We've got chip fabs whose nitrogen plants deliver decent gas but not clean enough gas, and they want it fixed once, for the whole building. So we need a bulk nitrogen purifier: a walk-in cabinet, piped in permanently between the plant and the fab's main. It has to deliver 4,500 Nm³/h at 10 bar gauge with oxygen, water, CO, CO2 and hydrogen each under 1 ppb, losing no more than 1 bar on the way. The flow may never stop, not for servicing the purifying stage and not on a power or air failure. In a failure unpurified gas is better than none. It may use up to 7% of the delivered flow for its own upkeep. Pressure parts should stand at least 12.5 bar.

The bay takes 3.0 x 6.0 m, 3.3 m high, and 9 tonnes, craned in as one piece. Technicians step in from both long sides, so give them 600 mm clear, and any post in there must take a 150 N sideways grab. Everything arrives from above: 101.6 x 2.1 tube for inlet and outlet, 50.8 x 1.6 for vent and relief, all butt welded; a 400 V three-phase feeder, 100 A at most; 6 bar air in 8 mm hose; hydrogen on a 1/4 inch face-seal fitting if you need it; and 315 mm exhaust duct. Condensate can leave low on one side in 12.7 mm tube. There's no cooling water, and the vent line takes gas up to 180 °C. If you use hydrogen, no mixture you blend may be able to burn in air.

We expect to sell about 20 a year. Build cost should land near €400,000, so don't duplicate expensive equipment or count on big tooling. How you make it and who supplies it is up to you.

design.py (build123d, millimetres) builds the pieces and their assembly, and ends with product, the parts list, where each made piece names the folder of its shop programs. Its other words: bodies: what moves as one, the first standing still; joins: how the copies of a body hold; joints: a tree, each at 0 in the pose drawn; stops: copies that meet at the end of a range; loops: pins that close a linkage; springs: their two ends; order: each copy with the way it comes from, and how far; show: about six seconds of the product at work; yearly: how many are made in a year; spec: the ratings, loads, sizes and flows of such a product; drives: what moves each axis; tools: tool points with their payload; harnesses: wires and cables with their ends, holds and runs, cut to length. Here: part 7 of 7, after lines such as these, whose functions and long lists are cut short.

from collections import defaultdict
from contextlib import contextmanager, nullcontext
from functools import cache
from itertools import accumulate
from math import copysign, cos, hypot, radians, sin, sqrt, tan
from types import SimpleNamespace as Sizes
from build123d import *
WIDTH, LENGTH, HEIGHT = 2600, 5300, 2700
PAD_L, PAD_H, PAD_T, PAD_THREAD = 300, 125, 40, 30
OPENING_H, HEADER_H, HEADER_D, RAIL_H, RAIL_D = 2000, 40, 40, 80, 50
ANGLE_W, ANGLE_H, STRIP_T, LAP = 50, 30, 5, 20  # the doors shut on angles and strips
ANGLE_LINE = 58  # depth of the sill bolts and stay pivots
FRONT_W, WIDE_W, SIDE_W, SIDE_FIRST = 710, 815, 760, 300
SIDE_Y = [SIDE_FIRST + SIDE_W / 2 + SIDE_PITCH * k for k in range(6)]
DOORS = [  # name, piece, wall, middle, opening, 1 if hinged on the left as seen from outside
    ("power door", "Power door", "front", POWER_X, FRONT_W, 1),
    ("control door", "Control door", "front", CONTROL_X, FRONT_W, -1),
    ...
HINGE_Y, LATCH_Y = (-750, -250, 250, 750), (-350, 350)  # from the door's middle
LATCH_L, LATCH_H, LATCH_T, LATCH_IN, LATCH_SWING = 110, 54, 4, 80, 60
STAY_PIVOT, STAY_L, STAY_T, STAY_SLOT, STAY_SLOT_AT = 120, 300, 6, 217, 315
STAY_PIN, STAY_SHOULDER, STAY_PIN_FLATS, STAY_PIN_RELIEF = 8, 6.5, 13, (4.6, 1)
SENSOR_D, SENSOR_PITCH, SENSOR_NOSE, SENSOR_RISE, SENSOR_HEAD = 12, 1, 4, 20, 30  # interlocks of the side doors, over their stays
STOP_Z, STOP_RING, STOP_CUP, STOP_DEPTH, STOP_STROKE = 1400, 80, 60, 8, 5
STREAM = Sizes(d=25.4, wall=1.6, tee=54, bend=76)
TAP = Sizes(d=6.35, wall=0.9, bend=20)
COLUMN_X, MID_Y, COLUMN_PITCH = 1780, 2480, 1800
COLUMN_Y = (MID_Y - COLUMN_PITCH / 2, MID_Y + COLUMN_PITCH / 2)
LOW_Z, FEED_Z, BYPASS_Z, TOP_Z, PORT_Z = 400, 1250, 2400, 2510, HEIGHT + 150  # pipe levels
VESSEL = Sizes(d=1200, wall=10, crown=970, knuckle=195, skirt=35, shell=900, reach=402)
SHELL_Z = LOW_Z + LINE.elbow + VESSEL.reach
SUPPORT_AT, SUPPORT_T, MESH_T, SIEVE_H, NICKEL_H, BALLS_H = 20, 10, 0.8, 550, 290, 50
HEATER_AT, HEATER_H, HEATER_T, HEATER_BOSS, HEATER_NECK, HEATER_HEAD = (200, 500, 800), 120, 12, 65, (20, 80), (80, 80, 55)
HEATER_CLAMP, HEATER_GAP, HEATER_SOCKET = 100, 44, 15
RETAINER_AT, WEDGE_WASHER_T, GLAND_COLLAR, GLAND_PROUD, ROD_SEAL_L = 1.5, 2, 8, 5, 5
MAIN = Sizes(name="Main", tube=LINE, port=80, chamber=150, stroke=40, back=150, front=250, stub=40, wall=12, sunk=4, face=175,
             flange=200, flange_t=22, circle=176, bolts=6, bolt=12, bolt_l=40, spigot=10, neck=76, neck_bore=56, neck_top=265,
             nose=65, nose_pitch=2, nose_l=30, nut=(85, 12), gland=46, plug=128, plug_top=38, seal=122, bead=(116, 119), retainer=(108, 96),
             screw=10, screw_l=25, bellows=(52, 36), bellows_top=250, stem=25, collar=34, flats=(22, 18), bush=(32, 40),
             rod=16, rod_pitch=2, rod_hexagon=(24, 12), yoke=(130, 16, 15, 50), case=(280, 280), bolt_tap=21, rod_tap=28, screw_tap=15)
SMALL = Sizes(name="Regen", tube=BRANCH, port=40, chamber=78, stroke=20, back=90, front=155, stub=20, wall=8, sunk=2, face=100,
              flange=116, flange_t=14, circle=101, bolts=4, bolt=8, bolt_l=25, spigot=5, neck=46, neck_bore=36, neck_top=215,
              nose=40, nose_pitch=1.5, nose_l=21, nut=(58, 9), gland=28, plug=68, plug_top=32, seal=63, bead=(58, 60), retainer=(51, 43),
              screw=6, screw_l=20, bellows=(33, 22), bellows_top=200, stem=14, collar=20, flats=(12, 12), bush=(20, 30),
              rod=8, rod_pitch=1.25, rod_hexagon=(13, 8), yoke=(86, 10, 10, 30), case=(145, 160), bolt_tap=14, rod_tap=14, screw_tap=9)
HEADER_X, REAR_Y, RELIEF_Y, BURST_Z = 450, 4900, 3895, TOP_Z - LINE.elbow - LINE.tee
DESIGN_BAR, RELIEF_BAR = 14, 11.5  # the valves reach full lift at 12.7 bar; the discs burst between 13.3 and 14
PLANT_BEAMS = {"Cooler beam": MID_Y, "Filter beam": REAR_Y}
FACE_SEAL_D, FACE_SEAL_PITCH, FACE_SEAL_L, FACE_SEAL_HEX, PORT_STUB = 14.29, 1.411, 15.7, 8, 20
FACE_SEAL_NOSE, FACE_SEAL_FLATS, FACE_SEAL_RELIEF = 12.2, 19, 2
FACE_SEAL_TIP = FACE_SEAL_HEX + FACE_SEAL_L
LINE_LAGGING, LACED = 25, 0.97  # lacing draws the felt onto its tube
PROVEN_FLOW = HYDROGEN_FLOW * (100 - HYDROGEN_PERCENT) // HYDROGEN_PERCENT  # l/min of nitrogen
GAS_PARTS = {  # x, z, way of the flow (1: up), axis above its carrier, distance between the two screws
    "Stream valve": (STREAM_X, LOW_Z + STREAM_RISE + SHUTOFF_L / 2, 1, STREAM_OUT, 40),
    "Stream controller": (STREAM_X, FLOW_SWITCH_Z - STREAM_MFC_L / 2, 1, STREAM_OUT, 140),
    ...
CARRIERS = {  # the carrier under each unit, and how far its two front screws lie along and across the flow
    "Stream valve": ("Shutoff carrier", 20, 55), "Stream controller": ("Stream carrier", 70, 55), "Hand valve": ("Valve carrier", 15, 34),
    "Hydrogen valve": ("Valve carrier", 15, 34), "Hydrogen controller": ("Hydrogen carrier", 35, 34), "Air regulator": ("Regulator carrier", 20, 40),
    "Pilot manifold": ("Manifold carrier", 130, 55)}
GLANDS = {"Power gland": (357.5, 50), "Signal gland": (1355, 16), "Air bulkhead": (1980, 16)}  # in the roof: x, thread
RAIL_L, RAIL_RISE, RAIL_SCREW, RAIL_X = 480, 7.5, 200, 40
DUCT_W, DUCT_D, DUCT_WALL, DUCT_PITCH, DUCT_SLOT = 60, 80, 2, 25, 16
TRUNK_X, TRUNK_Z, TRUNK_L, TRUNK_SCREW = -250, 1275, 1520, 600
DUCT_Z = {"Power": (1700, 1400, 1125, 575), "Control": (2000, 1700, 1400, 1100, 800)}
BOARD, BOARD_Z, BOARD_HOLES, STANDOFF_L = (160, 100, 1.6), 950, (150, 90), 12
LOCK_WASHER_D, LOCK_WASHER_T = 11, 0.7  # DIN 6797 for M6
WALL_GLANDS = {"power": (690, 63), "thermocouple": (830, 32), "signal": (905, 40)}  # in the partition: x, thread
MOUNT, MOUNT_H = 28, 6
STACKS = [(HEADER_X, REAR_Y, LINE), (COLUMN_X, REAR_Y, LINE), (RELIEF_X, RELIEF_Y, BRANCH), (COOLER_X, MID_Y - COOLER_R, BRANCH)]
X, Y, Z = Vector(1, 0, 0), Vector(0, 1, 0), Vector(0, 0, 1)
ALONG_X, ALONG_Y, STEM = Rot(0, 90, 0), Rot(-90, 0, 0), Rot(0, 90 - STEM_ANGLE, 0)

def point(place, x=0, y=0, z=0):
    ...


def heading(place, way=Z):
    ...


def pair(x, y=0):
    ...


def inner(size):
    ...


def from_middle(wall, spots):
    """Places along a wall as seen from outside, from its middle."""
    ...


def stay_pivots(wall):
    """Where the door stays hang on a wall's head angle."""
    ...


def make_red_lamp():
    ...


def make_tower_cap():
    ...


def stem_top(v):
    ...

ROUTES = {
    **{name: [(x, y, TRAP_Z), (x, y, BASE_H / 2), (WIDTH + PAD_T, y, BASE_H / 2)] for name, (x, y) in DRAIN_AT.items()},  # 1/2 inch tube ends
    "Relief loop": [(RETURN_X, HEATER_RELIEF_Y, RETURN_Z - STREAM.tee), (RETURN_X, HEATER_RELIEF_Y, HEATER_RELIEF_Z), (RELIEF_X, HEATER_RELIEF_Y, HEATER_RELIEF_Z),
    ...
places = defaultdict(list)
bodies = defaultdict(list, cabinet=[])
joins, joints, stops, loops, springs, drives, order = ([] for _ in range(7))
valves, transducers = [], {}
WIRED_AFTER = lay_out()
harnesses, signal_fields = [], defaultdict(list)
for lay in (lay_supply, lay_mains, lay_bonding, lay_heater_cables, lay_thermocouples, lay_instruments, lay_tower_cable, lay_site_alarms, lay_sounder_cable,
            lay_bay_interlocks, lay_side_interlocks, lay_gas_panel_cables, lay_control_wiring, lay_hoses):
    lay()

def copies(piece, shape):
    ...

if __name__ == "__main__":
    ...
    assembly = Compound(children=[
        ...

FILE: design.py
        *copies("Red lamp", make_red_lamp()),  # Red lamp
        *copies("Tower cap", make_tower_cap()),  # Tower cap
    ])

# ================================================================ Product
DARK, LIGHT, BLACK, STEEL = "#363b41 paint", "#c4c6c8 paint", "black plastic", "stainless steel"


def made(material, finish, *names):
    return {name: {"folder": name.lower().replace(" ", "_"), "material": material, "finish": finish} for name in names}


def bought(what, material, finish, grams, *threads):
    return {"bought": what, "material": material, "finish": finish, "grams": grams, **({"threads": list(threads)} if threads else {})}


def fitting(what, grams, *threads):
    return bought(what, "stainless steel 316L", STEEL, grams, *threads)


def quilt(what, grams):
    return bought(f"needled glass felt in aluminised cloth, {what}", "glass fibre felt", "aluminium", grams)


def switchgear(what, grams, finish="light grey plastic"):
    return bought(what, "PC V0", finish, grams)


def thread(male, d, pitch, z0, z1, place=Pos()):
    return {"male": male, "d": d, "pitch": pitch, "from": point(place, z=z0), "to": point(place, z=z1)}


def actuator_pieces(name, v, what, grams):
    return {f"{name} actuator": bought(what, "aluminium 6061-T6", "#2c5d9b paint", grams[0]),
            f"{name} actuator rod": bought(what, "stainless steel 304", STEEL, grams[1], thread(True, v.rod, v.rod_pitch, 0, -1.5 * v.rod))}


def valve_pieces(v):
    return {
        **made("stainless steel 316L", STEEL, *[f"{v.name} {part}" for part in ("body", "bonnet", "gland", "stem", "plug", "retainer", "bellows")]),
        **made("polyimide", "#8a5a20 plastic", f"{v.name} seat seal"),
        **made("bronze CuSn12", "bronze", f"{v.name} bush"),
        f"{v.name} ring": bought(f"metal C-ring {v.chamber + 10} x {v.chamber + 2}, nickel plated", "nickel alloy 625", "nickel", v.chamber // 10),
        f"{v.name} rod seal": bought(f"spring-energised rod seal {v.stem} x {v.bush[0]} x {ROD_SEAL_L}", "PTFE", "white plastic", v.stem // 10),
        f"{v.name} lock washer": fitting(f"wedge-locking washer pair for M{v.screw}", v.screw // 4),
        f"{v.name} yoke nut": bought(f"slotted lock nut KM{v.nose // 5}, M{v.nose} x {v.nose_pitch}", "steel C45", "zinc steel", 4 * v.nose - 70,
                                     thread(False, v.nose, v.nose_pitch, 0, v.nut[1])),
        f"{v.name} seal screw": {"bought": f"ISO7380 M{v.screw}x{v.screw_l}", "material": "stainless steel 316L", "finish": STEEL},
        f"{v.name} bonnet screw": {"bought": f"ISO4762 M{v.bolt}x{v.bolt_l}", "material": "stainless steel 316", "finish": STEEL},
    }


HINGE, LATCH = "die-cast cabinet hinge 60 x 42, 180 degrees", "flush lever latch 110 x 54, snap-in, with spring catch, key lock and inside release"
TOWER, STOP = "signal tower 45, three LED tiers, 24 V 3 W", "emergency stop switch 22, latching, 2 NC, 24 V"
TOUCH, CHART = "touch panel 10.4 inch, 24 V 17 W", "temperature recorder, 5 inch display, 24 V 8 W"
SELECT, COCK = "selector switch 22, two positions with detent, 24 V", "quarter-turn diaphragm valve 1/4 inch with detent, 316L"
ROOF_FAN, BAY_FAN = "axial fan 315 for zone 2 hydrogen, external-rotor motor 230 V 120 W, with guards and duct flange", "filter fan 150 x 150, motor 230 V 19 W"
BAND = "ceramic heating band 1200 x 120, 230 V 4000 W, with opening clamp, terminal head, duplex type K thermocouple and thermal cut-out"
STREAM_VALVE, HYDROGEN_VALVE = (f"diaphragm valve {size} inch with spring-return pneumatic actuator, 316L" for size in ("1", "1/4"))

pieces = {
    **made("mild steel S235", DARK, "Base side rail", "Base drain rail", "Base end rail", "Lifting pad", "Cross beam", "Column beam", *PLANT_BEAMS, "Front floor", "First column floor", "Middle floor",
           "Second column floor", "Rear floor", "Corner post", "Side header", "End header", "Side top rail", "End top rail", "Bay tie", "Rear tie", "Roof bow", "Front jamb", "Plain mullion",
           "Hinge mullion", "Middle mullion", "Rear jamb", "Rear mullion", "Mullion strip", "Jamb strip", "Side sill", "End sill", "Left head angle", "Right head angle",
           "Front head angle", "Band post", "Bay post"),
    **made("steel DC01", DARK, "Stop post", "Fan jamb", "Plain jamb", "End jamb", "Front band panel", "Sounder band panel", "Rear band panel", "Near band panel",
           "Middle band panel", "Far band panel", "Left partition", "Right partition", "Side partition", "Gas partition", "Gas hood", "Heater hatch", "Tie bar", "Ladder anchor", "Front roof", "Plain roof", "Vent roof", "Relief roof", "Rear roof"),
    **made("steel DC01", LIGHT, "Power door", "Control door", "Gas door", "Side door", "Door stiffener", "Stay rail", "Rear panel"),
    **made("mild steel S235", LIGHT, "Hinge bar"),
    **made("brass C360", "brass", "Stay pin"),
    **made("galvanised steel DX51D", "zinc steel", "Power plate", "Control plate", "Gas plate", "Ladder post", "Front ladder", "Rear ladder", "Tie plate", "Ladder link", "Probe arm",
           *[name for name, *_ in CARRIERS.values()]),
    **made("stainless steel 304", STEEL, "Stay arm", "Column leg", "Column foot", "Stand leg", "Stand foot", "Header stand", "Header rest", "Stream stand", "Cooler stand",
           "Cooler plate", "Cooler guard", "Ladder arm", "Short arm", "Bypass stand", "Tap shelf"),
    **made("stainless steel 316L", STEEL, "Column shell", "Bottom head", "Top head", "Nozzle", "Diffuser", "Bed support", "Support rib", "Support ledge", "Fill tube", "Fill flange",
           "Fill cover", "Dump nozzle", "Dump cover", "Lifting lug", "Thermowell", "Port tube", "Bypass tube", "Inlet drop", "Meter run", "Feed link", "Feed header", "Tee extension", "Riser", "Top run",
           "Bottom run", "Product header", "Product run", "Filter run", "Vent run", "Cooler tube", "Vent stack", "Relief riser", "Relief stack", "Burst link",
           "Burst line", "Bypass link", *ROUTES, "Vent orifice", "Tap ring", "Sample port", "Hydrogen port", "Filter shell", "Filter head", "Tube sheet", "Preheater cone", "Preheater shell",
           "Preheater flange", "Outlet well"),
    **made("aluminium 3003-H14", "aluminium", "Column cladding", "Probe cladding", "Dump cladding"),
    **made("aluminium 6063-T6", "aluminium", "Star fin"),
    **made("aluminium 5052-H32", "#6b7378 paint", "Name plate", "Tag plate", "Rating plate"),
    **made("copper ETP", "copper", "Earth bar"),
    **made("FR4", "green plastic", "Interface board"),
    **valve_pieces(MAIN),
    **valve_pieces(SMALL),
    **actuator_pieces("Main", MAIN, "tandem pneumatic actuator, spring to close 25 kN, bore 250, stroke 40, with yoke and limit switches", (37000, 1350)),
    **actuator_pieces("Bypass", MAIN, "tandem pneumatic actuator, spring to open 25 kN, bore 250, stroke 40, with yoke and limit switches", (37000, 1350)),
    **actuator_pieces("Regen", SMALL, "tandem pneumatic actuator, spring to close 7 kN, bore 125, stroke 20, with yoke and limit switches", (5800, 250)),

    "Hinge frame leaf": bought(HINGE, "zinc", "black paint", 70),
    "Hinge door leaf": bought(HINGE, "zinc", "black paint", 55),
    "Latch housing": bought(LATCH, "zinc", "black paint", 190),
    "Latch lever": bought(LATCH, "zinc", "black paint", 110),
    **{f"{name} gasket": bought(f"self-adhesive EPDM foam strip 15 x 7, for an opening {w} x {OPENING_H}", "foam", "black rubber", 90)
       for name, w in (("Front", FRONT_W), ("Wide", WIDE_W), ("Side", SIDE_W))},
    "Door switch": bought("coded magnetic safety switch, 2 NC, 24 V, with 5 m lead", "PBT-GF30", "#c0281e plastic", 80),
    "Door magnet": bought("coded magnet for a safety switch, self-adhesive", "PBT-GF30", "#c0281e plastic", 50),
    "Door sensor": bought("inductive safety sensor M12 for series wiring, 24 V 0.4 W, with two leads", "brass C360", "nickel", 40, thread(True, SENSOR_D, SENSOR_PITCH, 0, -SENSOR_NOSE)),
    "Touchscreen": bought(TOUCH, "PC-ABS", "#7d8284 plastic", 1900),
    "Touchscreen glass": bought(TOUCH, "glass", "#b4cdd6 plastic", 160),
    "Recorder": bought(CHART, "PC-ABS", BLACK, 700),
    "Recorder glass": bought(CHART, "glass", "#3a4a4c plastic", 40),
    "Device tag": bought("self-adhesive device tag 60 x 20", "ABS", "white plastic", 1.3),
    "Panel clamp": bought("instrument mounting clip", "PA6-GF30", BLACK, 12),
    "Selector": bought(SELECT, "PA6", "chrome", 35, thread(True, 22, 1, 0, -16)),
    "Selector knob": bought(SELECT, "PA6", BLACK, 6),
    "Sounder": bought("panel buzzer 22, 24 V 0.5 W", "PA6", "#24272b plastic", 25, thread(True, 22, 1, 0, -16)),
    "Stop guard": bought("recessed guard 80 for an emergency stop", "PA6", "#e8a81c plastic", 35, thread(True, STOP_CUP, 1.5, 0, -STOP_DEPTH - 2)),
    "Stop guard nut": bought("lock nut M60 x 1.5", "PA6", BLACK, 8, thread(False, STOP_CUP, 1.5, 0, 6)),
    "Stop switch": bought(STOP, "PA6", BLACK, 45, thread(True, 22, 1, 0, -16)),
    "Stop button": bought(STOP, "PA6", "#d0202a plastic", 15),
    "Device nut": bought("lock nut M22 x 1", "PA6", BLACK, 2, thread(False, 22, 1, 0, 6)),
    "Tower body": bought(TOWER, "ABS", "#c2c2c4 plastic", 220),
    "Green lamp": bought(TOWER, "PC", "#10b070 plastic", 35),
    "Amber lamp": bought(TOWER, "PC", "#f07818 plastic", 35),
    "Red lamp": bought(TOWER, "PC", "#e82838 plastic", 35),
    "Tower cap": bought(TOWER, "ABS", "#c2c2c4 plastic", 6),
    "Outlet grille": bought("outlet filter 150 x 150, snap-in", "ABS V0", "#cfd0cb plastic", 150),
    "Bay fan": bought(BAY_FAN, "ABS V0", "#cfd0cb plastic", 650),
    "Bay fan rotor": bought(BAY_FAN, "PBT-GF30", BLACK, 130),
    "Roof fan": bought(ROOF_FAN, "steel DC01", "black paint", 4500),
    "Roof fan rotor": bought(ROOF_FAN, "steel DC01", "black paint", 1500),
    "Line collar": bought("pipe collar for 101.6 tube", "silicone", "grey rubber", 90),
    "Branch collar": bought("pipe collar for 50.8 tube", "silicone", "grey rubber", 50),

    "Support mesh": fitting("woven wire screen, 20 mesh, disc 1179", 1400),
    "Top mesh": fitting("woven wire cloth, 20 mesh, loose disc 1179", 1400) | {"flexible": True},
    "Fill ring": bought("metal C-ring 309 x 301, nickel plated", "nickel alloy 625", "nickel", 30),
    "Ball layer": bought("inert alumina balls 13 mm, 55 litres", "alumina granules", "#e8e4da plastic", 75000),
    "Sieve bed": bought("molecular sieve 13X, 2 mm beads, 600 litres", "zeolite granules", "#d8c9a3 plastic", 390000),
    "Nickel bed": bought("nickel on silica carrier, 3 mm pellets, 316 litres", "nickel catalyst pellets", "#2e3230 plastic", 285000),
    "Band heater": bought(BAND, "stainless steel 304", STEEL, 13000, thread(False, HEATER_NECK[0], 1.5, 0, HEATER_SOCKET, Pos(-VESSEL.d / 2 - HEATER_BOSS, 0, HEATER_H / 2) * ALONG_X)),
    "Heater head": bought(BAND, "aluminium A380", "aluminium", 550, thread(True, HEATER_NECK[0], 1.5, 0, -12)),
    "Thermocouple": bought("duplex type K thermocouple 6 x 230 with head", "stainless steel 316", "aluminium", 450, thread(True, 12, 1.75, 0, -12)),
    "Outlet thermocouple": bought("duplex type K thermocouple 6 x 85 with head", "stainless steel 316", "aluminium", 420, thread(True, 12, 1.75, 0, -12)),
    "Left lagging": quilt("laced half jacket 1200 x 100, with holes for sensors and terminals", 29500),
    "Right lagging": quilt("laced half jacket 1200 x 100", 29500),
    "Top jacket": quilt("laced cap for a top head 1200, with a hood for the hand hole", 19000),
    "Dump jacket": quilt("cap for a cover 116", 120),
    "Preheater lagging": quilt("half pipe section 168 x 80", 3500),
    "Regen jacket": quilt(f"laced sleeve for a tee and two loops 50.8 x {LINE_LAGGING}", 2000),
    **{f"{end} {kind} jacket": quilt(f"laced sleeve for {what} and a {hand}-hand tee 101.6 x {LINE_LAGGING}", grams)
       for end, hand in (("Front", "right"), ("Rear", "left")) for kind, what, grams in (("foot", "an elbow, a run", 1400), ("head", "an elbow", 900))},
    "Valve jacket": quilt("laced cover for a 2 inch valve", 500),
    "Vent jacket": quilt(f"laced sleeve for a tee, two loops and a run 50.8 x {LINE_LAGGING}", 2300),
    "Cladding band": bought("stainless banding 20 x 0.6 with seal, 4.4 m", "stainless steel 304", STEEL, 420) | {"flexible": True},
    "Preheater band": bought("stainless banding 20 x 0.6 with seal, 1 m", "stainless steel 304", STEEL, 100) | {"flexible": True},
    "Fin clamp": bought("constant-tension worm-drive band clamp 200 x 16", "stainless steel 304", STEEL, 100) | {"flexible": True},
    "Preheater ring": bought("metal C-ring 171 x 163, nickel plated", "nickel alloy 625", "nickel", 17),
    "Immersion heater": fitting("flanged immersion heater 6 inch, 400 V 27000 W, with duplex type K thermocouple and thermal cut-out", 44000),
    "Filter element": bought("sintered nickel filter element 70 x 720, 0.003 micron, 316L ends", "stainless steel 316L", "nickel", 2400),

    "Line elbow": fitting("90 degree weld elbow 101.6 x 2.1", 1800),
    "Branch elbow": fitting("90 degree weld elbow 50.8 x 1.6", 430),
    "Line tee": fitting("weld tee 101.6", 1300),
    "Reducing tee": fitting("weld tee 101.6 x 50.8", 1200),
    "Burst tee": fitting("weld tee 101.6 x 25.4", 1150),
    "Branch tee": fitting("weld tee 50.8", 380),
    "Stack tee": fitting("weld tee 50.8 x 25.4", 330),
    "Stream tee": fitting("weld tee 25.4", 140),
    "Mixing tee": fitting("weld tee 25.4 x 6.35", 110),
    "Reducer": fitting("concentric weld reducer 101.6 x 25.4", 550),
    "Flow meter": fitting("in-line thermal mass flow meter 4 inch, 24 V 8 W, 4-20 mA", 5500),
    "Relief valve": fitting(f"bellows relief valve 2 inch with face-seal unions, set to {RELIEF_BAR} bar", 12500),
    "Preheater relief": fitting(f"bellows relief valve 1 inch with face-seal unions, set to {RELIEF_BAR} bar", 1900),
    "Drain bend": fitting("180 degree weld bend 50.8 x 1.6 with a 12.7 outlet", 880),
    "Drain trap": fitting("sealed float drain trap 1/2 inch", 900),
    "Burst disc": fitting(f"union holder 1 inch with a replaceable burst disc, {DESIGN_BAR} bar +0/-5%", 600),
    "Pressure transducer": fitting("pressure transducer 16 bar with a mechanical dial, 24 V 0.5 W, 4-20 mA", 280),
    "Sample cap": fitting("face seal cap 1/4 with nickel gasket", 35, thread(False, FACE_SEAL_D, FACE_SEAL_PITCH, -12.7, 0)),
    "Bulkhead nut": fitting("bulkhead nut 9/16-18", 6, thread(False, FACE_SEAL_D, FACE_SEAL_PITCH, 0, 5)),
    "Hand valve": fitting(COCK, 260),
    "Hand valve knob": bought(COCK, "aluminium 6061-T6", "#2c5d9b paint", 45),
    "Stream valve": fitting(STREAM_VALVE, 2600),
    "Stream valve stem": fitting(STREAM_VALVE, 300),
    "Hydrogen valve": fitting(HYDROGEN_VALVE, 300),
    "Hydrogen valve stem": fitting(HYDROGEN_VALVE, 18),
    "Stream controller": fitting("mass flow controller, nitrogen 5000 l/min, 24 V 14 W", 9000),
    "Hydrogen controller": fitting("mass flow controller, hydrogen 200 l/min, 24 V 7 W", 1400),
    "Check valve": fitting("welded check valve 1/4 inch", 80),
    "Stream check valve": fitting("welded check valve 1 inch", 520),
    "Flow switch": fitting(f"welded flow switch 1 inch, closes above {PROVEN_FLOW + 200} and opens below {PROVEN_FLOW} l/min of nitrogen, contact 24 V 1 A", 600),
    "Oxygen monitor": bought("oxygen deficiency monitor with sounder and alarm contact at 19.5%, 24 V 2 W, 4-20 mA", "PC V0", "light grey plastic", 450),
    "Air regulator": bought("filter regulator G1/4 with gauge and pressure switch 24 V", "aluminium A380", "light grey paint", 550),
    "Pilot manifold": bought("solenoid valve manifold, thirteen 3/2 stations, 24 V 13 W", "aluminium 6061-T6", "aluminium", 2050),
    "Hydrogen detector": bought("hydrogen detector with alarm contact at 0.4%, 24 V 3 W, 4-20 mA", "aluminium A380", "#d9a520 paint", 700),
    "Draught switch": bought("differential air pressure switch, 10 to 100 Pa, 24 V", "PA6", "light grey plastic", 150, thread(True, 22, 1, 0, -14)),
    **{name: bought(f"{what} M{GLANDS[name][1]} x 1.5", "PA6", BLACK, GLANDS[name][1], thread(True, GLANDS[name][1], 1.5, 0, -12))
       for name, what in zip(GLANDS, ("cable gland", "cable gland", "push-in bulkhead union"))},
    **{name + " nut": bought(f"lock nut M{d} x 1.5", "PA6", BLACK, d // 8, thread(False, d, 1.5, 0, 5)) for name, (_, d) in GLANDS.items()},
    **{f"Gland M{d}": bought(f"barrier cable gland M{d} x 1.5, sealed round its bundle with putty", "PA6", BLACK, d, thread(True, d, 1.5, 0, -12)) for _, d in WALL_GLANDS.values()},
    **{f"Gland nut M{d}": bought(f"lock nut M{d} x 1.5", "PA6", BLACK, d // 8, thread(False, d, 1.5, 0, 5)) for _, d in WALL_GLANDS.values()},
    "Tie mount": bought(f"self-adhesive cable tie mount {MOUNT} x {MOUNT}", "PA6", BLACK, 2),
    "Earth stud": bought("earthing stud M6 x 12 with a weld flange, copper plated", "mild steel S235", "copper", 8, thread(True, 6, 1, 2, 14)),
    "Line strap": bought("two-hole pipe strap 102", "stainless steel 304", STEEL, 230),
    "Stream strap": bought("two-hole pipe strap 25", "stainless steel 304", STEEL, 90),

    "DIN rail": bought("mounting rail TH35 x 7.5, 480 long", "steel DC01", "zinc steel", 165),
    "Row duct": bought(f"slotted wiring duct {DUCT_W} x {DUCT_D}, {RAIL_L} long", "PVC", "grey plastic", 190),
    **{f"{name} trunk": bought(f"slotted wiring duct {DUCT_W} x {DUCT_D}, {TRUNK_L} long", "PVC", "grey plastic", 570) for name in DUCT_Z},
    "Row cover": bought(f"snap-on duct cover {DUCT_W}, {RAIL_L} long", "PVC", "grey plastic", 80),
    "Trunk cover": bought(f"snap-on duct cover {DUCT_W}, {TRUNK_L} long", "PVC", "grey plastic", 250),
    "Main breaker": switchgear("lockable isolating circuit breaker, 4 poles, 400 V 100 A, with earth-leakage trip", 2800, "dark grey plastic"),
    "Distribution block": switchgear("distribution block, 4 poles, 125 A", 420),
    "Preheater breaker": switchgear("circuit breaker, 3 poles, 400 V 50 A", 380),
    "Column breaker": switchgear("circuit breaker, 3 poles, 400 V 25 A", 360),
    "Control breaker": switchgear("circuit breaker, 2 poles, 230 V 6 A", 240),
    "Contactor": switchgear("contactor, 3 poles, 400 V 60 A, coil 24 V 4 W", 1000, "dark grey plastic"),
    "Heater relay": bought("three-phase solid-state relay 400 V 50 A on heat sink", "aluminium 6063-T6", "black paint", 1900),
    "Power terminals": switchgear("terminal strip, 4 ways of 35 mm2 and 24 of 6 mm2, with bridges", 1000, "grey plastic"),
    "Earth terminal": switchgear("earth terminal block, 50 mm2", 130, "#7fae2e plastic"),
    "Fuse module": switchgear("distribution module 24 V with twelve fuses of 2 A", 380, "green plastic"),
    "Power supply": bought("power supply 230 V to 24 V 10 A", "aluminium 5052-H32", "aluminium", 950),
    "Safety relay": switchgear("safety relay for five guard circuits and two gas contacts, with reset and feedback, 24 V 3 W", 260, "yellow plastic"),
    "Stop relay": switchgear("safety relay for a stop button and an alarm contact, with monitored reset, 24 V 3 W", 420, "yellow plastic"),
    "Limit controller": switchgear("overtemperature limit controller, two type K inputs with a limit each, manual reset, 24 V 3 W", 230),
    "Controller": switchgear("programmable controller, 24 V 12 W", 550, "#48545e plastic"),
    "Signal module": switchgear("controller input and output module, 24 V 2 W", 190, "#48545e plastic"),
    "Alarm relays": switchgear("relay module, three contacts, 24 V 1.5 W", 200),
    "Insulation monitor": switchgear("insulation monitor for an unearthed 24 V DC circuit, IEC 61557-8, two contacts, 24 V 2 W", 150),
    "Network switch": switchgear("Ethernet switch, 5 ports, 24 V 2 W", 200, "#48545e plastic"),
    "Signal terminals": switchgear("terminal strip, 133 ways, 1.5 mm2, with bridges", 700, "grey plastic"),

    "Hinge screw": {"bought": "ISO10642 M5x12", "finish": "blackened steel"},
    "Panel screw": {"bought": "ISO7380 M6x12"},
    "Earth screw": bought("button head screw M6 x 8 with captive toothed washer", "bolt steel 23MnB4", "zinc steel", 3, thread(True, 6, 1, 0, LOCK_WASHER_T - 8)),
    "Earth nut": bought("hexagon nut M6 with captive toothed washer", "bolt steel 23MnB4", "zinc steel", 3, thread(False, 6, 1, LOCK_WASHER_T, LOCK_WASHER_T + 5.2)),
    "Device screw": {"bought": "ISO7380 M5x10"},
    "Stand bolt": {"bought": "ISO4017 M8x16"},
    "Beam bolt": {"bought": "ISO4017 M8x25"},
    "Sill bolt": {"bought": "ISO4017 M10x16"},
    "Column bolt": {"bought": "ISO4017 M16x35"},
    "Heater bolt": {"bought": "ISO4017 M20x50", "material": "stainless steel 316", "finish": STEEL},
    "Clinch nut": {"bought": "CLINCH M5"},
    "Board screw": {"bought": "ISO7045 M3x6"},
    "Board standoff": {"bought": f"STANDOFF M3x{STANDOFF_L}"},
}


def list_threads():
    for piece, (_, _, _, out, apart) in GAS_PARTS.items():
        pieces[piece]["threads"] = [thread(False, 5, 0.8, -out, 8 - out, Pos(*s)) for s in pair(apart / 2)]
    for wall in ("front", "left", "right"):
        pieces[f"{wall.title()} head angle"]["threads"] = [thread(False, 6, 1, 0, STRIP_T, ALONG_Y * Pos(x, ANGLE_LINE)) for x in stay_pivots(wall)]
    for wall in ("left", "right"):
        pieces[f"{wall.title()} head angle"]["threads"] += [thread(False, SENSOR_D, SENSOR_PITCH, 0, STRIP_T, ALONG_Y * Pos(x, ANGLE_LINE)) for x in from_middle(wall, SIDE_Y)]
    pieces["Stay arm"]["threads"] = [thread(False, 6, 1, 0, STAY_T, Pos(STAY_L, 0))]
    pieces["Stay pin"]["threads"] = [thread(True, 6, 1, -STAY_PIN_RELIEF[1], -STAY_T)]
    for v in (SMALL, MAIN):
        pieces[f"{v.name} bonnet"]["threads"] = [thread(True, v.nose, v.nose_pitch, v.neck_top + v.nose_l, v.neck_top + 4)]
        pieces[f"{v.name} stem"]["threads"] = [thread(False, v.rod, v.rod_pitch, stem_top(v), stem_top(v) - v.rod_tap)]
    nose = thread(True, FACE_SEAL_D, FACE_SEAL_PITCH, FACE_SEAL_TIP - 4.8, FACE_SEAL_HEX + FACE_SEAL_RELIEF)
    pieces["Sample port"]["threads"] = [nose]
    pieces["Hydrogen port"]["threads"] = [nose, thread(True, FACE_SEAL_D, FACE_SEAL_PITCH, -FACE_SEAL_RELIEF, -14)]


list_threads()

SHOWN = [door[0] for door in DOORS if door[2] != "right"]
LATCHES = [f"{door} latch {k + 1}" for door in SHOWN for k in range(len(LATCH_Y))]
HOT = {"Immersion heater": 420, "Band heater": 300, "Preheater shell": 310, "Preheater cone": 280, "Outlet well": 280, "Column shell": 250, "Bottom head": 250, "Top head": 250,
       "Regen body": 280, "Cooler tube": 200, "Vent stack": 150, "Regen actuator": 50, "Heater head": 60,
       "Preheater flange": 60, "Preheater ring": 60, "Preheater lagging": 45, "Preheater band": 45}  # degrees C in regeneration; lagging: at its skin
FANS = ("cooler fan", "gas fan", "bay fan")
PORTS = dict.fromkeys(("inlet valve", "outlet valve"), MAIN.stroke)
GAUGES = [f"{tag} gauge valve" for tag in transducers]


def purify(tag, lift=1):
    return {f"feed valve {tag}": lift * MAIN.stroke, f"product valve {tag}": lift * MAIN.stroke}


def regenerate(tag, lift=1):
    return {f"regen valve {tag}": lift * SMALL.stroke, f"vent valve {tag}": lift * SMALL.stroke,
            "stream valve": lift * round(inner(STREAM)), "hydrogen valve": lift * round(inner(TAP))}


def with_fans(steps):
    clock = accumulate(seconds for seconds, _ in steps)
    return [{"move": move | dict.fromkeys(FANS, round(720 * time)), "seconds": seconds} for (seconds, move), time in zip(steps, clock)]


CYCLE = [  # seconds and moves: column A works while B regenerates, then they change over
    (0.5, dict.fromkeys(LATCHES, LATCH_SWING) | dict.fromkeys(("control selector", "mode selector"), 90)),
    (1.5, dict.fromkeys(SHOWN, 80) | dict.fromkeys(("hydrogen hand valve", *GAUGES), 90)),
    (1, PORTS | purify("A") | regenerate("B")),
    (0.25, {"hydrogen valve": 0}),  # nitrogen purges and cools the bed
    (0.5, {"vent valve B": 0}),  # the side stream fills the column, until its transducer reads line pressure
    (0.5, regenerate("B", 0)),
    (0.5, purify("B")),
    (0.5, purify("A", 0)),
    (0.25, {"vent valve A": SMALL.stroke}),  # the spent column blows down through the orifice
    (0.5, regenerate("A")),
]

product = {
    "name": "Bulk nitrogen purifier",
    "yearly": 20,
    "pieces": pieces,
    "bodies": dict(bodies),
    "joins": joins,
    "joints": joints,
    "stops": stops,
    "loops": loops,
    "springs": springs,
    "drives": drives,
    # Each bed support also carries what its bed takes up between two regenerations.
    "tools": [{"on": f"Bed support-{k + 1}", "at": [COLUMN_X, y, SHELL_Z + SUPPORT_AT + SUPPORT_T], "payload_kg": 60} for k, y in enumerate(COLUMN_Y)],
    # Supplies and what they feed
    #   400 V 3 + N + PE, 80 A: power gland, main breaker, distribution block, 5 x 50 mm2; earth bar, bonded to the base, the control plate, the power supply and the bay's two doors
    #   Preheater 27 kW: preheater breaker, contactor 1, heater relay 1, power terminals, 4 x 25 mm2
    #   Band heaters, 12 kW a column in star: column breakers, contactors and heater relays 2 and 3, power terminals, 3 x 6 mm2 a band
    #   230 V: control breaker 1 for the power supply, 2 for the roof fans (3 x 1.5 mm2), 3 for the bay fan (2 x 0.75 mm2)
    #   Terminals of one net in a group are bridged, and earth terminals grip their rail
    #   24 V 10 A, through the fuse module: controller and modules, touchscreen, recorder, network switch, relays, interface board, sensors
    #   The 24 V is unearthed, as the pilots are switched in their returns; at a first earth fault the insulation monitor cuts the permit's feed and alarms the controller
    #   Stop button and oxygen monitor: stop relay, whose output DRIVES feeds all pilots and the safety relay's contacts; without it the bypass opens and all else shuts
    #   Door switches and sensors, hydrogen detector, draught switch, contactors' break contacts: safety relay, whose PERMIT feeds the columns' contactors
    #   Flow switch: passes the permit on to the preheater's contactor and the hydrogen pilot only while enough nitrogen flows to dilute full hydrogen
    #   Heaters' limit thermocouples: three limit controllers, each in its contactor's coil circuit; their control thermocouples and the beds': modules 5 and 6
    #   Preheater's outlet thermocouple: module 6 holds the gas at 240 C; the second input of limit controller 1 trips at 250 C
    #   Valve and air switches: modules 1 and 2; flow meter, transducers, gas readings, flow controllers: module 4; selectors: controller
    #   Pilot manifold, tower: module 3 through the interface board; sounder, heater relays and alarm relays: controller
    #   Touchscreen and recorder read the controller over Cat6
    #   Air at 6 bar: bulkhead, regulator, pilot manifold, a hose of 6 x 4 to each of the thirteen actuators
    "harnesses": harnesses,
    "order": order,
    "show": with_fans(CYCLE),
    "spec": {
        "size": [WIDTH + 2 * PAD_T, LENGTH, 3000],
        "grams": 7500000,
        "bar": DESIGN_BAR, "volts": 400, "watts": 53000, "range_c": [20, 250], "meets": ["N2", "H2"],
        "wetted": [f"{piece}-1" for piece, words in pieces.items() if words.get("material") in ("stainless steel 316L", "polyimide", "nickel alloy 625")],
        "hot": {f"{piece}-{k + 1}": celsius for piece, celsius in HOT.items() for k in range(len(places[piece]))},
        "loads": [{"in": copy, "bar": DESIGN_BAR} for copy in ("Column shell-1", "Filter shell-1", "Preheater shell-1", "Main body-1", "Regen body-1")],
        "flows": [{"of": "nitrogen", "bar": 10, "in": [HEADER_X, REAR_Y, PORT_Z - 10], "out": [COLUMN_X, REAR_Y, PORT_Z - 10], "open": way, "shut": dict.fromkeys(way, 0)}
                  for way in (PORTS | purify("A"), PORTS | purify("B"), {"bypass valve": MAIN.stroke})],
        "mates": [*[[f"{piece}-{k + 1}", "face seal 1/4 male", point(place, z=FACE_SEAL_TIP), heading(place)]
                    for piece in ("Sample port", "Hydrogen port") for k, place in enumerate(places[piece])],
                  *[[copy, f"tube {size.d}", [x, y, PORT_Z], Z] for copy, (x, y, size) in zip(("Port tube-1", "Port tube-2", "Relief stack-1", "Vent stack-1"), STACKS)]],
    },
}
